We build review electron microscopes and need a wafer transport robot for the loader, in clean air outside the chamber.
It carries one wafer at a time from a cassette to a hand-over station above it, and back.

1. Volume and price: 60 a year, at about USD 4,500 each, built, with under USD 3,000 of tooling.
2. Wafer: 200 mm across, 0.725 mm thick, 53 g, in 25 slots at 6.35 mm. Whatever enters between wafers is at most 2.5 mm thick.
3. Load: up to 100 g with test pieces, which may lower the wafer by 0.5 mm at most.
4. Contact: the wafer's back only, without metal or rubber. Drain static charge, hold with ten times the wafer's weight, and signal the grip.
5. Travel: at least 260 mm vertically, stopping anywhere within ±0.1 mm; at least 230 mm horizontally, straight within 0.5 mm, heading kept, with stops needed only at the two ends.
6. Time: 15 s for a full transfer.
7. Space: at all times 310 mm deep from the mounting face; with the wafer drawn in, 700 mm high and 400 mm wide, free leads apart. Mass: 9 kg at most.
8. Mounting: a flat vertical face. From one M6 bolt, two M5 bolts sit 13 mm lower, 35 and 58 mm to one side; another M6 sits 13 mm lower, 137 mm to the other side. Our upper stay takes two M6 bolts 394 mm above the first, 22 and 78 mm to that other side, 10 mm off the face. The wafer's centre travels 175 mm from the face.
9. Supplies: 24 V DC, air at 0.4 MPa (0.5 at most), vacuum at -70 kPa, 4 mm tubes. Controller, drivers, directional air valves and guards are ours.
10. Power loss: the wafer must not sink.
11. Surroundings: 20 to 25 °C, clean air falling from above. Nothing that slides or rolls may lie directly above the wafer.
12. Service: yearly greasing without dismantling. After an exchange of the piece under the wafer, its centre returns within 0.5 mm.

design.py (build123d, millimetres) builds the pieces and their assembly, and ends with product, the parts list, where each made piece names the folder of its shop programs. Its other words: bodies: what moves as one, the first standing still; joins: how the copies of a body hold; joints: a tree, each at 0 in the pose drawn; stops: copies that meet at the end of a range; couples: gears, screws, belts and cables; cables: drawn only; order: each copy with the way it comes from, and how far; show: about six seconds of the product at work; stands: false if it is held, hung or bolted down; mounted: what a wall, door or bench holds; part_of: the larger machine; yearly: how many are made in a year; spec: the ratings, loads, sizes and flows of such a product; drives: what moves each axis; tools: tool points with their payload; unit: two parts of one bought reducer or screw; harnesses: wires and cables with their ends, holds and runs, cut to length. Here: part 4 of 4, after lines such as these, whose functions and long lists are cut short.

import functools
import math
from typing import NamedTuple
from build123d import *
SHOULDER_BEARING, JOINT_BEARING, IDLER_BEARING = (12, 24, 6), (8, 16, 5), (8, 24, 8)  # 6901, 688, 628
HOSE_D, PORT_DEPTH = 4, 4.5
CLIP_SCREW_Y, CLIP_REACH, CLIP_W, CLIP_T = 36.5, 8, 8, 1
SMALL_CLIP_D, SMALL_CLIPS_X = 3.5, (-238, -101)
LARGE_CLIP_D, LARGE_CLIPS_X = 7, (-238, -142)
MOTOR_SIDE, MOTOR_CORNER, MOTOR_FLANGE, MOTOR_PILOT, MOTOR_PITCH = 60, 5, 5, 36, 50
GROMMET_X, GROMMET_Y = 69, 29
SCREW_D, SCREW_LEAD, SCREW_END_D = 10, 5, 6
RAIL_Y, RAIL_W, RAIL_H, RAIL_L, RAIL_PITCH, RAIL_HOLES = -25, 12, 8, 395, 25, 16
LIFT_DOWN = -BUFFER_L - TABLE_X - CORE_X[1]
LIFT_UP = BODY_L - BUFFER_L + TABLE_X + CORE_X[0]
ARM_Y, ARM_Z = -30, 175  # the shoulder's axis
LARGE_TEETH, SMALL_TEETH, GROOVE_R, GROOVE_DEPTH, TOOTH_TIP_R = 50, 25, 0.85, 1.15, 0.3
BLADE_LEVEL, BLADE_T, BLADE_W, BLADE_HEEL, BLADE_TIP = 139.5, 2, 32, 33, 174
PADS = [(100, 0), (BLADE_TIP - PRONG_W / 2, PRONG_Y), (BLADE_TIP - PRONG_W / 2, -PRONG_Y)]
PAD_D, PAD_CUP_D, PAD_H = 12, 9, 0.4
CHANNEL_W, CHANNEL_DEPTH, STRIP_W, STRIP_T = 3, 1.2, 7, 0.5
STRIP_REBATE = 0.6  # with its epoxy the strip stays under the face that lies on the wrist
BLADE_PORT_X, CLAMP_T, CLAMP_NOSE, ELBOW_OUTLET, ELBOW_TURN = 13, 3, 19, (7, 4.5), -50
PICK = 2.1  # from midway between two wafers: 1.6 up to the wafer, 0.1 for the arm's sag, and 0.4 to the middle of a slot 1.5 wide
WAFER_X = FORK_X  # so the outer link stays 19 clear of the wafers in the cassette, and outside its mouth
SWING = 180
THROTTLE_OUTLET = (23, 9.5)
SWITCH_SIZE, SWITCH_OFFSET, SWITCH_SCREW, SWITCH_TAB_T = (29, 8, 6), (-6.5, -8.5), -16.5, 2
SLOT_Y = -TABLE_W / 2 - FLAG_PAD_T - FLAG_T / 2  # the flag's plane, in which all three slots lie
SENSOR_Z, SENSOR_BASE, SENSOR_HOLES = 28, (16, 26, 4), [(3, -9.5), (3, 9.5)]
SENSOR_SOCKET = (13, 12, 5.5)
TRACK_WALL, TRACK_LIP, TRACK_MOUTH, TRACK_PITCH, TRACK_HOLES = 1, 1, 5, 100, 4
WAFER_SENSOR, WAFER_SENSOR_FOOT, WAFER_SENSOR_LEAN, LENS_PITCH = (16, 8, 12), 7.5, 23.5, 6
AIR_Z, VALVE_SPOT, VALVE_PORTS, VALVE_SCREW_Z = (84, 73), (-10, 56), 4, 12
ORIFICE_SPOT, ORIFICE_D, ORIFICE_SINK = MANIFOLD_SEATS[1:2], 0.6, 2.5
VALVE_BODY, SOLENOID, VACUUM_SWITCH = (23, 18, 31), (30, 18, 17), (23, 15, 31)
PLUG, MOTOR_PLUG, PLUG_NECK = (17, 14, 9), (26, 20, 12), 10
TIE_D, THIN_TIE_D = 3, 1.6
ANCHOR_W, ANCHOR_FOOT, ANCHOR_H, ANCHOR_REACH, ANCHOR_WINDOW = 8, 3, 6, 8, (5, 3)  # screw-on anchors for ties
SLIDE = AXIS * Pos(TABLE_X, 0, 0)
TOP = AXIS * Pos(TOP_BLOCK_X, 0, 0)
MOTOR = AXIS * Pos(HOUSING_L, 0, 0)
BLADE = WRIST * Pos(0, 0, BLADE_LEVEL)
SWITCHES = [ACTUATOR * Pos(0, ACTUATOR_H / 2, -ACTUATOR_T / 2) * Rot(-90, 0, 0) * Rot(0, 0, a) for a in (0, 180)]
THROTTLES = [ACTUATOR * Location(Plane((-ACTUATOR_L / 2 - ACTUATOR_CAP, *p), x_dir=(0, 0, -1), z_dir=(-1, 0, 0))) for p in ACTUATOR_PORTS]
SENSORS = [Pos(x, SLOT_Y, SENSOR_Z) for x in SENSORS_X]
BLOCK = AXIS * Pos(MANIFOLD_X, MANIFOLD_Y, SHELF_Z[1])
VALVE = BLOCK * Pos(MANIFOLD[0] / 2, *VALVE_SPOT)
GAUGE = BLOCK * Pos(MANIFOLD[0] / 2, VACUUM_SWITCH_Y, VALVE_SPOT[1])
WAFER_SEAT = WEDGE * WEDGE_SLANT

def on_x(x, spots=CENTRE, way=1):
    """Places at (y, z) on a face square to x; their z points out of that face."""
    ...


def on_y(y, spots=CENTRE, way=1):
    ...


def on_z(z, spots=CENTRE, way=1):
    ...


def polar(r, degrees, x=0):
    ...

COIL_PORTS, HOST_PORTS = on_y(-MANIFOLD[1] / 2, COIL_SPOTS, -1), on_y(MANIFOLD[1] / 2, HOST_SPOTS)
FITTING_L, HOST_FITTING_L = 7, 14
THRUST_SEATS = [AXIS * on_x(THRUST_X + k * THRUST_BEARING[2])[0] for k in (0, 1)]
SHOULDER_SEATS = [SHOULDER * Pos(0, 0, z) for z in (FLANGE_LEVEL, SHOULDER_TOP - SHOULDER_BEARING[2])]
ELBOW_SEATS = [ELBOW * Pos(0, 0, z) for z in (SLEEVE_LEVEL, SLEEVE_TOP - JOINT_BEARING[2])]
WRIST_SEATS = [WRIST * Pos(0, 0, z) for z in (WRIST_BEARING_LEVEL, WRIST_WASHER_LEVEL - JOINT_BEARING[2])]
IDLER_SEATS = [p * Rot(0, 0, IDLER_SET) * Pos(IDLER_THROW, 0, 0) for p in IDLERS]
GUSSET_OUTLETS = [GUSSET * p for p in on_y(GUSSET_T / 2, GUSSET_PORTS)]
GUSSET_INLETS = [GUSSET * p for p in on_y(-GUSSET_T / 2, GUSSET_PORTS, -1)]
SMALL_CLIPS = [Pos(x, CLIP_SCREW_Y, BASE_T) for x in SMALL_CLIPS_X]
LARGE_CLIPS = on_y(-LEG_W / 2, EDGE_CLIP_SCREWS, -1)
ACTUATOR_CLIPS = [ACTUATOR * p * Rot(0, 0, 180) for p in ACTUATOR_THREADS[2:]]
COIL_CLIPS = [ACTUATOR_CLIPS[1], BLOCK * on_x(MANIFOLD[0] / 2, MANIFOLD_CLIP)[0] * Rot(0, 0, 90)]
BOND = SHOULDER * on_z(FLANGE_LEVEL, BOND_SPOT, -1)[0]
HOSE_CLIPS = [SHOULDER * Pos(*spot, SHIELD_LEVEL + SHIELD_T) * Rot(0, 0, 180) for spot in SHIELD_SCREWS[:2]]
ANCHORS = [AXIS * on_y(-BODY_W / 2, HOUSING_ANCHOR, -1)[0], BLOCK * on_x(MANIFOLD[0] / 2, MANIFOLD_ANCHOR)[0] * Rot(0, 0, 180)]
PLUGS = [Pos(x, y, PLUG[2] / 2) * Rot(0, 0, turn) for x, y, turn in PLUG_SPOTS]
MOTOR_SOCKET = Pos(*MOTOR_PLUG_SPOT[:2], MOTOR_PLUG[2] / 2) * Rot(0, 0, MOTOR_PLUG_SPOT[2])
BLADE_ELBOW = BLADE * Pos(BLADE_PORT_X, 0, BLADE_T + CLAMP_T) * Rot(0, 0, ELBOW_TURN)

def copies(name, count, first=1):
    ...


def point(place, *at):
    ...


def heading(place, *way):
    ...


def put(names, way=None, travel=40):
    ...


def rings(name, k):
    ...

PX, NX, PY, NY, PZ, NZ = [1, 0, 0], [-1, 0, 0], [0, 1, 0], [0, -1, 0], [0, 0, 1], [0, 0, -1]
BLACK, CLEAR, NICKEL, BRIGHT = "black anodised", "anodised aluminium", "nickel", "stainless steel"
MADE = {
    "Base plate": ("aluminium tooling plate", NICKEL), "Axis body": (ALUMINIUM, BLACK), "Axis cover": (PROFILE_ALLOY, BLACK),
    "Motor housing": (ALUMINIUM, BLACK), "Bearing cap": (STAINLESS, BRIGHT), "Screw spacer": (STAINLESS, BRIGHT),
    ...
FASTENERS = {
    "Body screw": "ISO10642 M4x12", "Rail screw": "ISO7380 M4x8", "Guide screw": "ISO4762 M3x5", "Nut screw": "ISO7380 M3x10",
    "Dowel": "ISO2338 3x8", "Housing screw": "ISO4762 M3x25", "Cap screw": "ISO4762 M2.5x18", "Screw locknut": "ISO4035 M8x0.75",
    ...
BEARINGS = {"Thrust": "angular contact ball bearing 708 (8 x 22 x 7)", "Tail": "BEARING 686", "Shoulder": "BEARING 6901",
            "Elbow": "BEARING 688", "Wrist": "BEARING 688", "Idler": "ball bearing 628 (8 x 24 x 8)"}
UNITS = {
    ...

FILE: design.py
    "Large clip": {"bought": "nylon P-clip 7", "material": "PA6", "finish": "#d5dde0 plastic", "grams": 0.5},
    "Tie anchor": {"bought": "nylon cable tie mount for an M3 screw", "material": "PA6", "finish": "black plastic", "grams": 0.5},
    "Plug": {"bought": "wire-to-wire plug, 4 poles, crimp contacts 3 A", "material": "PA6", "finish": "#18a58c plastic", "grams": 2},
    "Motor plug": {"bought": "wire-to-wire plug, 8 poles, crimp contacts 7 A", "material": "PA6", "finish": "#dfe3c8 plastic", "grams": 6},
    "Cover screw": {"bought": "ISO7380 M3x8", "finish": "blackened steel"},
}

ACTUATOR_FIXED = ["Actuator case-1", "Actuator port cap-1", "Actuator end cap-1", "Actuator plug-1", "Actuator boss-1", *copies("Actuator bolt", 8),
                  *copies("Actuator ball", 3)]
ARM_COUPLING = [*copies("Arm hub", 2), "Arm coupling ring-1", *copies("Arm coupling pin", 4)]
LIFT_COUPLING = ["Screw hub-1", "Lift coupling disc-1", "Motor hub-1"]
THROTTLE_UNITS = [[f"Throttle {part}-{k}" for part in ("stem", "body", "knob")] for k in (1, 2)]

BODIES = {
    "frame": ["Base plate-1"],
    "screw": ["Ball screw-1", *copies("Thrust bearing inner", 2), "Tail bearing inner-1", "Circlip-1", "Screw spacer-1", "Screw locknut-1",
              *LIFT_COUPLING, *copies("Lift hub screw", 2), "Motor shaft-1"],
    "carriage": ["Carriage-1", *copies("Guide block", 2), *copies("Guide screw", 8), "Ball nut-1", *copies("Nut screw", 4), *copies("Dowel", 4, 3),
                 *copies("Grease nipple", 2), *copies("Grease plug", 3), *copies("Guide seal", 2),
                 "Table-1", *copies("Table screw", 4), "Gusset-1", *copies("Gusset screw", 2), "Upright-1", *copies("Upright screw", 5),
                 "Shield-1", *copies("Shield screw", 4), "Flag pad-1", "Flag-1", *copies("Flag screw", 2), *copies("Hose fitting", 6),
                 *copies("Hose clip", 2), "Large clip-3", "Coil clip-1", *copies("Actuator clip screw", 2),
                 *copies("Flange washer", 4), *copies("Jack screw", 4), "Bond screw-1",
                 "Shoulder housing-1", *copies("Flange screw", 4), *copies("Shoulder bearing outer", 2), "Shoulder pulley-1", *copies("Pulley screw", 4),
                 *copies("Standoff", 2), *copies("Standoff screw", 2), *ACTUATOR_FIXED, *copies("Actuator screw", 2),
                 *THROTTLE_UNITS[0], *THROTTLE_UNITS[1], *copies("Arm switch", 2), *copies("Switch washer", 2), *copies("Switch screw", 2)],
    "inner link": ["Inner link-1", "Inner lid-1", *copies("Inner lid screw", 6), "Shoulder shaft-1", *copies("Shaft screw", 4),
                   *copies("Shoulder bearing inner", 2), "Shoulder spacer-1", "Shoulder washer-1", "Shoulder locknut-1",
                   *ARM_COUPLING, *copies("Arm hub screw", 2), "Actuator shaft-1", "Elbow post-1", *copies("Elbow post screw", 3),
                   *copies("Elbow post washer", 3), *copies("Dowel", 2, 7),
                   *copies("Elbow bearing inner", 2), "Elbow spacer-1", "Elbow pulley-1", "Joint washer-1", "Joint screw-1", "Belt-1",
                   "Idler bearing inner-1", "Long idler spacer-1", "Long idler screw-1", "Idler eccentric-1"],
    "outer link": ["Outer link-1", "Outer lid-1", *copies("Outer lid screw", 2), "Elbow sleeve-1", "Sleeve flange-1", *copies("Sleeve screw", 4),
                   *copies("Elbow bearing outer", 2), "Wrist post-1", *copies("Wrist post screw", 3), *copies("Wrist bearing inner", 2),
                   "Wrist spacer-1", "Joint washer-2", "Joint screw-2", "Belt-2",
                   "Idler bearing inner-2", "Short idler spacer-1", "Short idler screw-1", "Idler eccentric-2"],
    "blade": ["Blade-1", "Channel strip-1", "Blade clamp-1", "Blade seal-1", *copies("Blade screw", 4), "Blade elbow-1",
              "Wrist pulley-1", "Wrist flange-1", *copies("Blade dowel", 2), *copies("Wrist bearing outer", 2)],
    "inner idler": ["Idler bearing outer-1"],
    "outer idler": ["Idler bearing outer-2"],
}

ORDER = [
    put("Base plate-1"), put(copies("Dowel", 2), PZ), put("Axis body-1", PZ), put(copies("Body screw", 6), PZ),
    {"group": "saddle", "steps": [
        put("Carriage-1"), put(copies("Dowel", 2, 3), PZ), put("Grease nipple-1", PY), put("Grease nipple-2", NY),
        put(copies("Grease plug", 2), NZ), put("Grease plug-3", NX)]},
    {"group": "slide", "steps": [
        put(["Guide rail-1", *copies("Guide block", 2)]), put(copies("Guide seal", 2), PY), put("@saddle", PY, 70), put(copies("Guide screw", 8), PY, 60),
        put(["Ball screw-1", "Ball nut-1"], PX, 420), put(copies("Nut screw", 4), PX, 70),
        put(rings("Tail", 1), NX), put("Circlip-1", NY)]},
    put("@slide", PX, 420), put(copies("Rail screw", RAIL_HOLES), NY),
    {"group": "housing", "steps": [
        put("Motor housing-1"), put(rings("Thrust", 1), PX, 70), put(rings("Thrust", 2), PX, 70),
        {"put": ["Bearing cap-1"], "path": [[20, 0, 0], [0, 0, 50]]}, put(copies("Cap screw", 4), NX), put(copies("Buffer", 2), NX)]},
    put("@housing", PX, 60), put(copies("Housing screw", 4), PX, 80),
    put("Screw spacer-1", PX, 60), put("Screw locknut-1", PX, 60),
    {"group": "end", "steps": [put("End block-1"), put(copies("Buffer", 2, 3), PX)]},
    put("@end", NX), put(copies("End screw", 4), NX),
    put("End plate-1", NX), put("Top block-1", NX), put(copies("Top screw", 4), NX),
    put(LIFT_COUPLING, PX, 50), put(["Motor case-1", "Motor grommet-1", "Motor shaft-1"], PX), put(copies("Motor screw", 4), PX, 110),
    put(copies("Lift hub screw", 2), PZ), put("Axis cover-1", PZ), put(copies("Cover screw", 4), PZ),
    put(copies("Small clip", 2), PZ), put([*copies("Clip screw", 2), "Earth screw-1"], PZ), put(copies("Large clip", 2), NY), put(copies("Clip screw", 2, 3), NY),
    {"group": "track", "steps": [put("Sensor rail-1"), put("Slide nut-1", NX, 100), put("Slide nut-2", PX)]},
    {"put": ["@track"], "path": [[0, 0, 10], [0, -40, 0]]}, put(copies("Sensor rail screw", TRACK_HOLES), NY),
    put(copies("Sensor bracket", 2), NY), put(copies("Sensor bracket screw", 4), NY), put(copies("Slot sensor", 2), NY), put(copies("Sensor screw", 4), PZ, 8),
    put("Limit sensor-1", NY), put(copies("Limit screw", 2), NY), put("Sensor wedge-1", PY), put(copies("Wedge screw", 2), PY),
    put("Wafer sensor-1", heading(WAFER_SEAT, *PY)), put(copies("Wafer sensor screw", 2), heading(WAFER_SEAT, *PY)),
    {"group": "valve", "steps": [
        put("Manifold-1"), put(copies("Port seal", 3), PX), put(["Valve body-1", "Valve solenoid-1"], PX), put("Vacuum switch-1", PX),
        put(copies("Valve screw", 4), PX, 70), put(copies("Hose fitting", 3, 7), NY), put(copies("Host fitting", 3), PY),
        put("Valve bracket-1", NZ), put(copies("Manifold screw", 2), NZ), put("Coil clip-2", PX), put("Clip screw-5", PX)]},
    put("@valve", NY), put(copies("Valve bracket screw", 2), NY, 15),
    put("Tie anchor-1", NY), put("Anchor screw-1", NY), put("Tie anchor-2", PX), put("Anchor screw-2", PX),

    {"group": "bracket", "steps": [
        put("Table-1"), put(copies("Dowel", 2, 5), NX), put("Gusset-1", PZ), put(copies("Gusset screw", 2), NZ), put("Upright-1", NX), put(copies("Upright screw", 5), NX),
        put(copies("Hose fitting", 3), PY), put(copies("Hose fitting", 3, 4), NY),
        put("Flag pad-1", NY), put("Flag-1", NY), put(copies("Flag screw", 2), NY)]},
    put("@bracket", PZ), put(copies("Table screw", 4), PZ, 20),
    {"group": "elbow", "steps": [
        put("Elbow sleeve-1"), put(rings("Elbow", 1), PX), put("Elbow spacer-1", NX), put(rings("Elbow", 2), NX), put("Belt-1", PX), put("Sleeve flange-1", PX)]},
    {"group": "wrist", "steps": [
        put("Wrist pulley-1"), put(copies("Blade dowel", 2), NX), put(rings("Wrist", 1), PX), put("Wrist spacer-1", NX), put(rings("Wrist", 2), NX),
        put("Belt-2", PX), put("Wrist flange-1", PX)]},
    {"group": "lid", "steps": [put("Inner lid-1"), put("Elbow post-1", NX), put(copies("Elbow post washer", 3), PX), put(copies("Elbow post screw", 3), PX)]},
    {"group": "link", "steps": [put("Inner link-1"), put(copies("Dowel", 2, 7), PX)]},
    {"group": "forearm", "steps": [put("Outer link-1"), put("Wrist post-1", NX), put(copies("Wrist post screw", 3), PX)]},
    {"group": "fork", "steps": [put("Blade-1"), put("Channel strip-1", PX)]},
    {"group": "arm", "steps": [
        put("Shoulder housing-1"), put(copies("Standoff", 2), PX), put(copies("Standoff screw", 2), NX, 50), put(copies("Jack screw", 4), PX, 70),
        put(rings("Shoulder", 1), PX, 70), put("Shoulder spacer-1", NX), put(rings("Shoulder", 2), NX),
        put("@lid", NX), put("Shoulder pulley-1", NX), put(copies("Pulley screw", 4), NX),
        put("Shoulder shaft-1", NX, 70), put("Shoulder washer-1", PX, 60), put("Shoulder locknut-1", PX, 60),
        put("@elbow", NX), put("Long idler spacer-1", NX), put(rings("Idler", 1), NX), put("Idler eccentric-1", NX), put("Long idler screw-1", NX),
        put("@link", NX, 50), put(copies("Shaft screw", 4), NX), put(copies("Inner lid screw", 6), PX, 15),
        put("@forearm", NX), put(copies("Sleeve screw", 4), NX), put("Elbow pulley-1", NX), put("Joint washer-1", NX), put("Joint screw-1", NX),
        put("@wrist", NX), put("Joint washer-2", NX), put("Joint screw-2", NX),
        put("Short idler spacer-1", NX), put(rings("Idler", 2), NX), put("Idler eccentric-2", NX), put("Short idler screw-1", NX),
        put("Outer lid-1", NX), put(copies("Outer lid screw", 2), NX),
        put("@fork", NX), put("Blade seal-1", NX), put("Blade clamp-1", NX), put(copies("Blade screw", 4), NX), put("Blade elbow-1", NX)]},
    put("@arm", PZ, 80), put(copies("Flange washer", 4), PX), put(copies("Flange screw", 4), PX), put("Bond screw-1", PX),
    put("Shield-1", PZ, 150), put(copies("Hose clip", 2), NX), put(copies("Shield screw", 4), NX),
    {"group": "actuator", "steps": [
        put([*ACTUATOR_FIXED, "Actuator shaft-1"]), put(["Large clip-3", "Coil clip-1"], NZ), put(copies("Actuator clip screw", 2), NZ)]},
    put(ARM_COUPLING, PX, 50), put("@actuator", PX), put(copies("Actuator screw", 2), PX), put(copies("Arm hub screw", 2), PZ),
    put(THROTTLE_UNITS[0], PY), put(THROTTLE_UNITS[1], PY), put(copies("Arm switch", 2), PZ), put(copies("Switch washer", 2), PZ), put(copies("Switch screw", 2), PZ),
    *[put(name, PZ, 20) for name in (*copies("Plug", len(PLUGS)), "Motor plug-1")],
]


def end(copy, place, by="lead"):
    """Where a hose or lead leaves a copy: at the place's origin, along its z."""
    return {"on": copy, "by": by, "at": point(place), "out": heading(place, 0, 0, 1)}


def plug(k):
    return end(f"Plug-{k}", PLUGS[k - 1] * on_x(0, way=-1)[0]) | {"keyed": f"label X{k}"}


def clip(copy, place, bore, way=1):
    return {"by": copy, "at": point(place, 0, CLIP_REACH, bore / 2 + CLIP_T), "along": heading(place, way, 0, 0)}


def anchor(k, lead_d, way=1):
    return {"tie": f"Tie anchor-{k}", "at": point(ANCHORS[k - 1], ANCHOR_REACH, 0, ANCHOR_H + lead_d / 2), "along": heading(ANCHORS[k - 1], way, 0, 0)}


def hose(colour, start, finish):
    return {"kind": f"{colour} PU hose 4x2.5", "d": HOSE_D, "from": start, "to": finish}


# the seven like plugs share one pin order, so that in a wrong socket no contact lies across the supply
SUPPLY_PIN, SIGNAL_PIN, GROUND_PIN, SECOND_SIGNAL_PIN = "1234"
ARM_CORES = [("+24V", SUPPLY_PIN, "brown"), ("ARM_OUT", SIGNAL_PIN, "black"), ("EARTH", GROUND_PIN, "blue"), ("ARM_IN", SECOND_SIGNAL_PIN, "white")]
VALVE_CORES = [("VALVE", SUPPLY_PIN, "red"), ("0V", GROUND_PIN, "black")]


def sensor_nets(signal):
    return [("+24V", SUPPLY_PIN, "brown", 0.04), (signal, SIGNAL_PIN, "black", 0.01), ("0V", GROUND_PIN, "blue", 0.04)]


def sensor_cable(colour, start, finish, signal):
    return {"kind": f"{colour} 3x0.14 cable", "d": SMALL_CLIP_D, "from": start, "to": finish,
            "cores": [[net, pin, pin, shade, amps] for net, pin, shade, amps in sensor_nets(signal)]}


def jacket_end(at, along):
    return {"by": "strip", "at": at, "along": along}


def plug_neck(k):
    return jacket_end(point(PLUGS[k - 1], -PLUG_NECK, 0, 0), heading(PLUGS[k - 1], -1, 0, 0))


def bare_cores(start, finish, signal):
    """The cores of a sensor cable, where its jacket is cut back."""
    return [[net, f"{start}.{pin}", f"{finish}.{pin}", f"0.14 mm2 {shade}", amps] for net, pin, shade, amps in sensor_nets(signal)]


def switch_cable(start, signal, pin):
    """A reed contact lies between the supply and an input of the host, which draws 10 mA."""
    return {"kind": "grey 2x0.14 flex cable", "d": 3.4, "from": start, "to": "splice",
            "cores": [["+24V", "1", SUPPLY_PIN, "brown", 0.01], [signal, "2", pin, "blue", 0.01]]}


def dressed(*via, **words):
    return {"via": list(via), "dressed": True, **words}


class Hank(NamedTuple):
    """Spare lead wound in an oval; its strands lie side by side, and twist about the oval's middle line by one place a turn."""
    place: Location
    radii: tuple
    lead_d: float
    strands: int
    angles: range
    skew: float = 0
    twist: float = 0

    @property
    def spread(self):
        return self.lead_d / 2 / math.sin(math.pi / self.strands)

    def section(self, angle):
        """A place on the middle line: z runs along it, and x points at the strand that passes at this angle."""
        (long, wide), (c, s) = self.radii, polar(1, angle)
        across = Plane((long * c, wide * s + self.skew * c, 0), x_dir=(0, 0, 1), z_dir=(-long * s, wide * c - self.skew * s, 0))
        return self.place * Location(across) * Rot(0, 0, self.twist + angle / self.strands)

    def way(self, anchored=None):
        """The points of the lead; at the angle anchored it passes the hold "anchor"."""
        return [step for a in self.angles for step in (("anchor", 0) if a == anchored else (point(self.section(a), self.spread, 0, 0),))]

    def tie(self, angle, head, d=TIE_D, finish="black nylon"):
        """A tie drawn tight round all strands, and its head, which stands at an angle about the middle line."""
        place, strap = self.section(angle), []
        for a in range(head, head + 361, 30):
            strand = Vector(polar(self.spread, 360 / self.strands * round(a * self.strands / 360)))
            strap.append(["frame", point(place, *strand + polar((self.lead_d + d) / 2, a)), heading(place, *polar(1, a + 90), 0)])
        out = heading(place, *polar(1, head), 0)
        lock = [["frame", point(Pos(*strap[0][1]), *Vector(out) * high), out] for high in (0, 2 * d)]
        return [{"d": d, "finish": finish, "through": strap}, {"d": 2 * d, "finish": finish, "through": lock}]


def spiral(spine, radius, turns, start, steps=12):
    """Points of a coil that winds round a curve through the points of spine."""
    curve, points = Edge.make_spline([Vector(p) for p in spine]), []
    for k in range(round(turns * steps) + 1):
        t, angle = k / round(turns * steps), math.radians(start + 360 * k / steps)
        side = (curve % t).cross(Vector(0, 0, 1)).normalized()
        points.append([round(v, 1) for v in curve @ t + (side.cross(curve % t) * math.cos(angle) + side * math.sin(angle)) * radius])
    return points


MOUTH = Pos(0, 0, FITTING_L)
OUTLETS = [end(f"Hose fitting-{k + 1}", p * MOUTH, "fitting") for k, p in enumerate(GUSSET_OUTLETS)]
INLETS = [end(f"Hose fitting-{k + 4}", p * MOUTH, "fitting") for k, p in enumerate(GUSSET_INLETS)]
FEEDS = [end(f"Hose fitting-{k + 7}", BLOCK * p * MOUTH, "fitting") for k, p in enumerate(COIL_PORTS)]
PORTS = [end(f"Throttle body-{k + 1}", p * on_x(THROTTLE_OUTLET[0], [(0, THROTTLE_OUTLET[1])])[0], "fitting") for k, p in enumerate(THROTTLES)]
SUCTION = end("Blade elbow-1", BLADE_ELBOW * on_x(-ELBOW_OUTLET[0], [(0, ELBOW_OUTLET[1])], -1)[0], "fitting")
SLOT_LEADS = [end(f"Slot sensor-{k + 1}", p * on_x(SENSOR_BASE[0] / 2 + SENSOR_SOCKET[0], [(0, SENSOR_SOCKET[2] / 2)])[0]) for k, p in enumerate(SENSORS)]
SWITCH_LEADS = [end(f"Arm switch-{k + 1}", p * on_x(SWITCH_OFFSET[0] + SWITCH_SIZE[0] / 2, [(SWITCH_OFFSET[1], SWITCH_SIZE[2] / 2)])[0]) for k, p in enumerate(SWITCHES)]
WAFER_LEAD = end("Wafer sensor-1", WAFER_SEAT * on_z(0, [(0, WAFER_SENSOR[1] / 2)], -1)[0])
LIMIT_LEAD = end("Limit sensor-1", TOP * on_x(-1, [(SLOT_Y - 4, -6)])[0])
LIFT_SENSORS = {"upper": 2, "home": 3, "lower": 4}  # and their plugs
WAFER_HANK = Hank(Pos(-88, 76, 11) * Rot(-8, 0, 0), radii=(19, 21), lead_d=3.6, strands=3, angles=range(-40, 761, 20), skew=4)
MOTOR_HANK = Hank(Pos(160, 53, 22) * Rot(-24, 2, 0), radii=(22, 21), lead_d=5.6, strands=2, angles=range(160, -361, -20))
LIFT_HANK = Hank(Pos(123, -70, 20), radii=(32, 32), lead_d=7.6, strands=2, angles=range(80, -581, -20))
SWITCH_HANK = Hank(Pos(61.5, -99, 98) * Rot(0, 14, 0), radii=(28, 32), lead_d=3.6, strands=6, angles=range(20, -2061, -20), skew=-12, twist=254)
TIES = [*WAFER_HANK.tie(40, head=45), *MOTOR_HANK.tie(145, head=195), *MOTOR_HANK.tie(10, head=15),
        *SWITCH_HANK.tie(40, head=165), *SWITCH_HANK.tie(205, head=105), *LIFT_HANK.tie(-15, head=105),
        *(cord for angle in (65, 150) for cord in LIFT_HANK.tie(angle, head=135, d=THIN_TIE_D, finish="white nylon"))]
COIL_SPINE = [(-49, -136, 45), (-56, -164, 40), (-55, -186, 35), (-33, -203, 30), (-8, -190, 33), (3, -169, 40), (4, -153, 45)]

# Supplies, all from the host, whose fuses, drivers, five-port and soft-start valves, guards, stop button and door interlock stand apart:
#   motor driver, 1.4 A a phase, and 24 V 0.25 A for the brake: Motor plug
#   24 V 0.25 A for the sensors, which switch plus to an input each: wafer Plug-1; upper limit, home, lower limit Plug-2, 3, 4;
#   vacuum switch Plug-6; arm out and arm in Plug-7
#   earth: Earth screw-1 for the frame, and pin 3 of Plug-7 for the arm and the blade; the host's 0 V is earthed too
#   24 V 0.09 A, switched, for the vacuum valve: Plug-5
#   air at 0.4 MPa to extend and to retract, and vacuum at -70 kPa: Host fitting-1, 2, 3
HARNESSES = [
    {"name": "Extend hose", "ends": {"gusset": OUTLETS[0], "port": PORTS[0]}, "cables": [hose("yellow", "port", "gusset")],
     "runs": [["port", 238, [44, 47, 180], [59, 47, 150], [54, 47, 120], [35, 46, 103], [6, 41, 98], [-21, 27, 105], [-42, 8, 118], "gusset"]]},
    {"name": "Retract hose", "ends": {"gusset": OUTLETS[1], "port": PORTS[1]}, "cables": [hose("black", "port", "gusset")],
     "runs": [["port", 232, [50, 43, 158], [69, 37, 136], [60, 35, 112], [30, 35, 101], [-12, 35, 94], [-34, 22, 99], [-46, 6, 106], "gusset"]]},
    {"name": "Vacuum hose", "ends": {"gusset": OUTLETS[2], "blade": SUCTION}, "cables": [hose("yellow", "gusset", "blade")],
     "holds": {f"clip{k}": clip(f"Hose clip-{k + 1}", p, HOSE_D, -1) for k, p in enumerate(HOSE_CLIPS)},
     "runs": [["gusset", 130, [-50, 12, 91], [-57, 34, 84], [-70, 40, 77], [-84, 30, 66], "clip0", 61, "clip1", 285, [-88, -113, 62], [-90, -165, 65],
               [-102, -192, 85], [-122, -202, 108], [-142, -192, 132], [-149, -170, 148], "blade"]]},
    # three tubes, bonded together; the coil is heat-set and not dressed by hand, and stretches with the lift
    # its fourth strand is a spiral cable, spliced under the actuator to the arm's switches and earth lead
    {"name": "Coiled hose",
     "ends": {**{f"in{k}": e for k, e in enumerate(INLETS)}, **{f"feed{k}": e for k, e in enumerate(FEEDS)},
              "out": SWITCH_LEADS[0], "in": SWITCH_LEADS[1], "plug": plug(7),
              "earth": {"on": "Bond screw-1", "by": "ring M3", "at": point(BOND), "out": [0, 0.7, -0.7], "row": PX},
              "splice": {"by": "splice", "at": [7, ARM_Y, 140], "along": NY, "body": "carriage"}},
     "holds": {"upper": {"at": [-52, -80, 100], "along": [0, -0.8, -0.6]}, "lower": {"at": [17, -144, 72], "along": [0.3, 0.6, 0.75]},
               "pair": {"at": [19, 16, 207], "along": PY}, "leads": clip("Large clip-3", ACTUATOR_CLIPS[0], LARGE_CLIP_D, -1),
               "moving": clip("Coil clip-1", COIL_CLIPS[0], HOSE_D, -1), "fixed": clip("Coil clip-2", COIL_CLIPS[1], HOSE_D, -1)},
     "runs": [*[[f"in{k}", free, "upper"] for k, free in enumerate((49, 43, 41))],
              dressed("upper", 0, [-60, -120, 72], *spiral(COIL_SPINE, 14, 9.75, 90), "lower"),
              *[["lower", free, f"feed{k}"] for k, free in enumerate((43, 36, 30))],
              ["out", 112, [-8, -51, 211], [4, -60, 213], [17, -52, 212], [19, -30, 208], "pair"], ["in", 41, [14, -3, 209], "pair"],
              ["pair", 118, [19, 34, 194], [19, 36, 165], [18, 28, 143], [11, 8, 138], "leads", 16.5, "splice", 16.5, "moving"],
              ["earth", 105, [-60, 8, 137], [-35, 12, 137], [-8, 10, 138], "leads"],
              ["moving", 95, [-2, -63, 136], [-22, -64, 124], [-42, -66, 112], "upper"],
              ["lower", 69, [25, -133, 78], [29, -119, 72], [27, -112, 56], "fixed"],
              ["fixed", 113, [34, -112, 21], [55, -110, 11], [85, -108, 6], [102, -113, 4.5], "plug"]],
     "wires": [["EARTH", "earth.1", f"splice.{GROUND_PIN}", "0.25 mm2 grey"]],
     "cables": [*[hose(colour, f"in{k}", f"feed{k}") for k, colour in enumerate(("green", "blue", "white"))],
                switch_cable("out", "ARM_OUT", SIGNAL_PIN), switch_cable("in", "ARM_IN", SECOND_SIGNAL_PIN),
                {"kind": "grey 4x0.14 PUR flex cable, spiral", "d": HOSE_D, "from": "splice", "to": "plug",
                 "cores": [[net, pin, pin, shade, 0.02] for net, pin, shade in ARM_CORES]}]},
    {"name": "Motor",
     "ends": {"motor": end("Motor grommet-1", MOTOR * on_y(GROMMET_Y, [(GROMMET_X, 0)])[0]), "plug": end("Motor plug-1", MOTOR_SOCKET * on_x(0, way=-1)[0])},
     "runs": [dressed("motor", 0, [133, 43, 28], *MOTOR_HANK.way(), "plug", cover="grey sleeve")],
     "wires": [[net, f"motor.{k + 1}", f"plug.{k + 1}", f"AWG22 {colour}", amps] for k, (net, colour, amps) in enumerate([
         ("PHASE_A", "blue", 1.4), ("PHASE_B", "red", 1.4), ("PHASE_C", "orange", 1.4), ("PHASE_D", "green", 1.4), ("PHASE_E", "black", 1.4),
         ("BRAKE+", "red", 0.25), ("BRAKE-", "white", 0.25)])]},
    {"name": "Wafer sensor",
     "ends": {"sensor": WAFER_LEAD, "jacket": jacket_end([-392, 40, 21], [0.8, -0.35, -0.45]), "plug": plug(1)},
     "holds": {f"clip{k}": clip(f"Small clip-{k + 1}", p, SMALL_CLIP_D) for k, p in enumerate(SMALL_CLIPS)},
     "runs": [dressed("sensor", 0, [-420, 54, 29], [-412, 48, 24], [-403, 44, 26], "jacket"),
              dressed("jacket", 0, [-370, 33, 14], [-318, 34, 14], [-272, 42, 14], "clip0", 0, [-190, 38, 15], [-145, 38, 15], "clip1", 0,
                      *WAFER_HANK.way(), "plug")],
     "wires": bare_cores("sensor", "jacket", "WAFER"), "cables": [sensor_cable("black", "jacket", "plug", "WAFER")]},
    {"name": "Lift sensors",
     "ends": {"upper": LIMIT_LEAD, "home": SLOT_LEADS[0], "lower": SLOT_LEADS[1],
              "upper jacket": jacket_end([-394, -42, 17], [0.95, 0.25, -0.15]), "home jacket": jacket_end([-278, -44, 20], [1, 0, -0.2]),
              "lower jacket": jacket_end([18, -46, 26], [0.9, 0.25, -0.2]),
              **{f"{name} plug": plug(k) for name, k in LIFT_SENSORS.items()}, **{f"{name} neck": plug_neck(k) for name, k in LIFT_SENSORS.items()}},
     "holds": {"join": {"at": [-260, -43, 17], "along": PX}, "trunk": anchor(1, LIFT_HANK.lead_d), "fan": {"at": [151, -64, 5], "along": NY},
               **{f"clip{k}": clip(f"Large clip-{k + 1}", p, LARGE_CLIP_D) for k, p in enumerate(LARGE_CLIPS[:2])}},
     "runs": [dressed("upper", 0, "upper jacket"), dressed("home", 0, [-290, -52, 27], [-285, -46, 22], "home jacket"), dressed("lower", 0, "lower jacket"),
              dressed("upper jacket", 0, [-375, -37, 13.5], [-350, -33, 13.5], [-320, -35, 12.5], [-295, -36, 13.5], "join"), dressed("home jacket", 0, "join"),
              dressed("join", 0, "clip0", 0, [-195, -40, 16], "clip1", 0, [-60, -44, 17], [8, -44, 19], "trunk"), dressed("lower jacket", 0, "trunk"),
              dressed("trunk", 0, [76, -38, 23], [104, -35, 23], *LIFT_HANK.way(), [120, -41, 10], [141, -45, 5], "fan"),
              *[dressed("fan", 0, f"{name} neck", 0, f"{name} plug") for name in LIFT_SENSORS]],
     "wires": [core for name in LIFT_SENSORS for ends in ((name, f"{name} jacket"), (f"{name} neck", f"{name} plug")) for core in bare_cores(*ends, name.upper())],
     "cables": [sensor_cable("black", f"{name} jacket", f"{name} neck", name.upper()) for name in LIFT_SENSORS]},
    {"name": "Vacuum valve", "ends": {"coil": end("Valve solenoid-1", VALVE * on_x(VALVE_BODY[0] + SOLENOID[0])[0]), "plug": plug(5)},
     "runs": [dressed("coil", 0, [94, -98, 69], [108, -90, 60], [114, -84, 40], [113, -81, 16], [104, -74, 5], "plug")],
     "cables": [{"kind": "black 2x0.14 cable", "d": 3.4, "from": "coil", "to": "plug", "cores": [[net, pin, pin, shade, 0.09] for net, pin, shade in VALVE_CORES]}]},
    {"name": "Vacuum switch", "ends": {"switch": end("Vacuum switch-1", GAUGE * on_x(VACUUM_SWITCH[0])[0]), "plug": plug(6)},
     "holds": {"anchor": anchor(2, SWITCH_HANK.lead_d, -1)},
     "runs": [dressed("switch", 0, [61, -79, 73], [74, -86, 85], *SWITCH_HANK.way(-900), [70, -72, 86], [74, -78, 58], [72, -88, 26], [77, -87, 7], [86, -72, 5], "plug")],
     "cables": [sensor_cable("grey", "switch", "plug", "GRIPPED")]},
]

product = {
    "name": "Wafer loader transport robot",
    "yearly": 60,
    "pieces": {
        **{name: {"folder": name.lower().replace(" ", "_"), "material": material, "finish": finish} for name, (material, finish) in MADE.items()},
        **{name: {"bought": size, "finish": BRIGHT} for name, size in FASTENERS.items()},
        **{f"{name} bearing {ring}": {"bought": size, "finish": "steel"} for name, size in BEARINGS.items() for ring in ("inner", "outer")},
        **UNITS,
    },
    "bodies": BODIES,
    "joins": [
        *[[pin, host, "press"] for k, host in enumerate(("Base plate-1", "Carriage-1", "Table-1", "Inner link-1")) for pin in copies("Dowel", 2, 2 * k + 1)],
        *[[pin, "Wrist pulley-1", "press"] for pin in copies("Blade dowel", 2)],
        ["Sleeve flange-1", "Elbow sleeve-1", "glue"], ["Wrist flange-1", "Wrist pulley-1", "glue"],
        ["Screw hub-1", "Ball screw-1", "clamp"], ["Motor hub-1", "Motor shaft-1", "clamp"],
        ["Arm hub-1", "Actuator shaft-1", "clamp"], ["Arm hub-2", "Shoulder shaft-1", "clamp"], ["Channel strip-1", "Blade-1", "glue"],
        # threadlocker in the nuts and screws that preload the bearings, and sealant on the plugs of the grease passages
        ["Screw locknut-1", "Ball screw-1", "glue"], ["Shoulder locknut-1", "Shoulder shaft-1", "glue"],
        ["Joint screw-1", "Elbow post-1", "glue"], ["Joint screw-2", "Wrist post-1", "glue"],
        *[[name, "Carriage-1", "glue"] for name in copies("Grease plug", 3)],
    ],
    "joints": [
        {"name": "lift", "type": "slide", "on": "frame", "moves": "carriage", "at": point(SLIDE, 0, RAIL_Y + RAIL_H / 2, 0), "axis": NX, "range": [-LIFT_DOWN, LIFT_UP]},
        {"name": "screw", "type": "hinge", "on": "frame", "moves": "screw", "at": point(THRUST_SEATS[1]), "axis": PX},
        {"name": "shoulder", "type": "hinge", "on": "carriage", "moves": "inner link", "at": point(SHOULDER_SEATS[1]), "axis": NX, "range": [0, SWING]},
        {"name": "elbow", "type": "hinge", "on": "inner link", "moves": "outer link", "at": point(ELBOW_SEATS[1]), "axis": NX, "range": [-2 * SWING, 0]},
        {"name": "wrist", "type": "hinge", "on": "outer link", "moves": "blade", "at": point(WRIST_SEATS[1]), "axis": NX, "range": [0, SWING]},
        {"name": "inner idler", "type": "hinge", "on": "inner link", "moves": "inner idler", "at": point(IDLER_SEATS[0], 0, 0, IDLER_BEARING[2] / 2), "axis": NX},
        {"name": "outer idler", "type": "hinge", "on": "outer link", "moves": "outer idler", "at": point(IDLER_SEATS[1], 0, 0, IDLER_BEARING[2] / 2), "axis": NX},
    ],
    "stops": [{"joint": "lift", "at": -LIFT_DOWN, "between": ["Carriage-1", "Buffer-1"]}, {"joint": "lift", "at": LIFT_UP, "between": ["Carriage-1", "Buffer-3"]}],
    "couples": [
        # the motor turns the screw
        {"follows": "screw", "drive": "lift", "ratio": 360 / SCREW_LEAD, "between": ["Ball screw-1", "Ball nut-1"], "unit": True},
        {"follows": "elbow", "drive": "shoulder", "ratio": -LARGE_TEETH / SMALL_TEETH, "between": ["Elbow sleeve-1", "Shoulder pulley-1"], "belt": "Belt-1"},
        {"follows": "wrist", "drive": "elbow", "ratio": -SMALL_TEETH / LARGE_TEETH, "between": ["Wrist pulley-1", "Elbow pulley-1"], "belt": "Belt-2"},
        {"follows": "inner idler", "drive": "elbow", "between": ["Idler bearing outer-1", "Elbow sleeve-1"], "belt": "Belt-1", "crossed": True},
        {"follows": "outer idler", "drive": "wrist", "between": ["Idler bearing outer-2", "Wrist pulley-1"], "belt": "Belt-2", "crossed": True},
    ],
    # lift: 0.4 Nm running and 0.83 Nm holding on a lead of 5, at 90 %; upright it bears 30 N, which is 0.024 Nm on the brake
    # shoulder: air at 0.4 and 0.5 MPa, between the actuator's own stops
    "drives": [
        {"joint": "lift", "by": ["Motor case-1", "Motor shaft-1"], "rated": 450, "peak": 930, "speed": 100, "brake": True},
        {"joint": "shoulder", "by": ["Actuator case-1", "Actuator shaft-1"], "rated": 1.4, "peak": 1.8, "speed": 150, "brake": False},
    ],
    "tools": [{"on": "Blade-1", "at": point(BLADE, WAFER_X, 0, BLADE_T + PAD_H), "payload_kg": 0.1}],
    "stands": False,
    "mounted": ["Base plate-1"],  # the host's stay holds the top block too, and its sockets the plugs
    "part_of": "wafer loader of a review electron microscope",
    "order": ORDER,
    "harnesses": HARNESSES,
    "cables": TIES,  # ties that hold the dressed hanks in shape
    "show": [
        {"move": {"lift": 100}, "seconds": 1}, {"move": {"shoulder": SWING}, "seconds": 1.2}, {"move": {"lift": 100 + PICK}, "seconds": 0.3},
        {"move": {"shoulder": 0}, "seconds": 1.2}, {"move": {"lift": 280}, "seconds": 1.8}, {"move": {"shoulder": SWING}, "seconds": 1.2},
    ],
    "spec": {
        "grams": 7300,
        "wafer": 200, "volts": 24, "watts": 30, "bar": 5, "range_c": [20, 25], "rpm": 1200,
        # the motor's seat, the host's three ports, and the blade: 2.5 thick at most for the slots of a 200 mm cassette
        "mates": [
            ["Motor housing-1", f"holes {MOTOR_PITCH}", point(MOTOR), PX],
            *[["Manifold-1", "M5", point(BLOCK * p), PY] for p in HOST_PORTS],
            ["Blade-1", "end effector 200", point(BLADE, WAFER_X, 0, BLADE_T + PAD_H), NX],
        ],
        # upright in the host, the lift bears all that rides on it, and the blade its rated load
        "loads": [{"joint": "lift", "newtons": 30}, {"joint": "shoulder", "newton_metres": 1.8},
                  {"on": "Blade-1", "newtons": 1, "way": PX, "at": point(BLADE, WAFER_X, 0, BLADE_T + PAD_H)}, {"in": "Manifold-1", "bar": 5}],
        "flows": [
            *[{"of": "air", "bar": 5, "in": point(BLOCK * a), "out": point(BLOCK * b), "bore": 2} for a, b in zip(HOST_PORTS[:2], COIL_PORTS)],
            *[{"of": "air", "bar": 5, "in": point(a), "out": point(b), "bore": 2} for a, b in zip(GUSSET_INLETS[:2], GUSSET_OUTLETS)],
            *[{"of": "vacuum", "bar": -0.7, "in": point(a), "out": point(b), "bore": bore} for a, b, bore in (
                (GUSSET_OUTLETS[2], GUSSET_INLETS[2], 2), (BLOCK * COIL_PORTS[2], VALVE * Pos(0, 0, VALVE_PORTS), 2),
                (VALVE * Pos(0, 0, -VALVE_PORTS), BLOCK * HOST_PORTS[2], ORIFICE_D))],
            {"of": "vacuum", "bar": -0.7, "in": point(BLADE, *PADS[1], BLADE_T - 0.3), "out": point(BLADE_ELBOW), "bore": CHANNEL_DEPTH - STRIP_REBATE},
        ],
    },
}
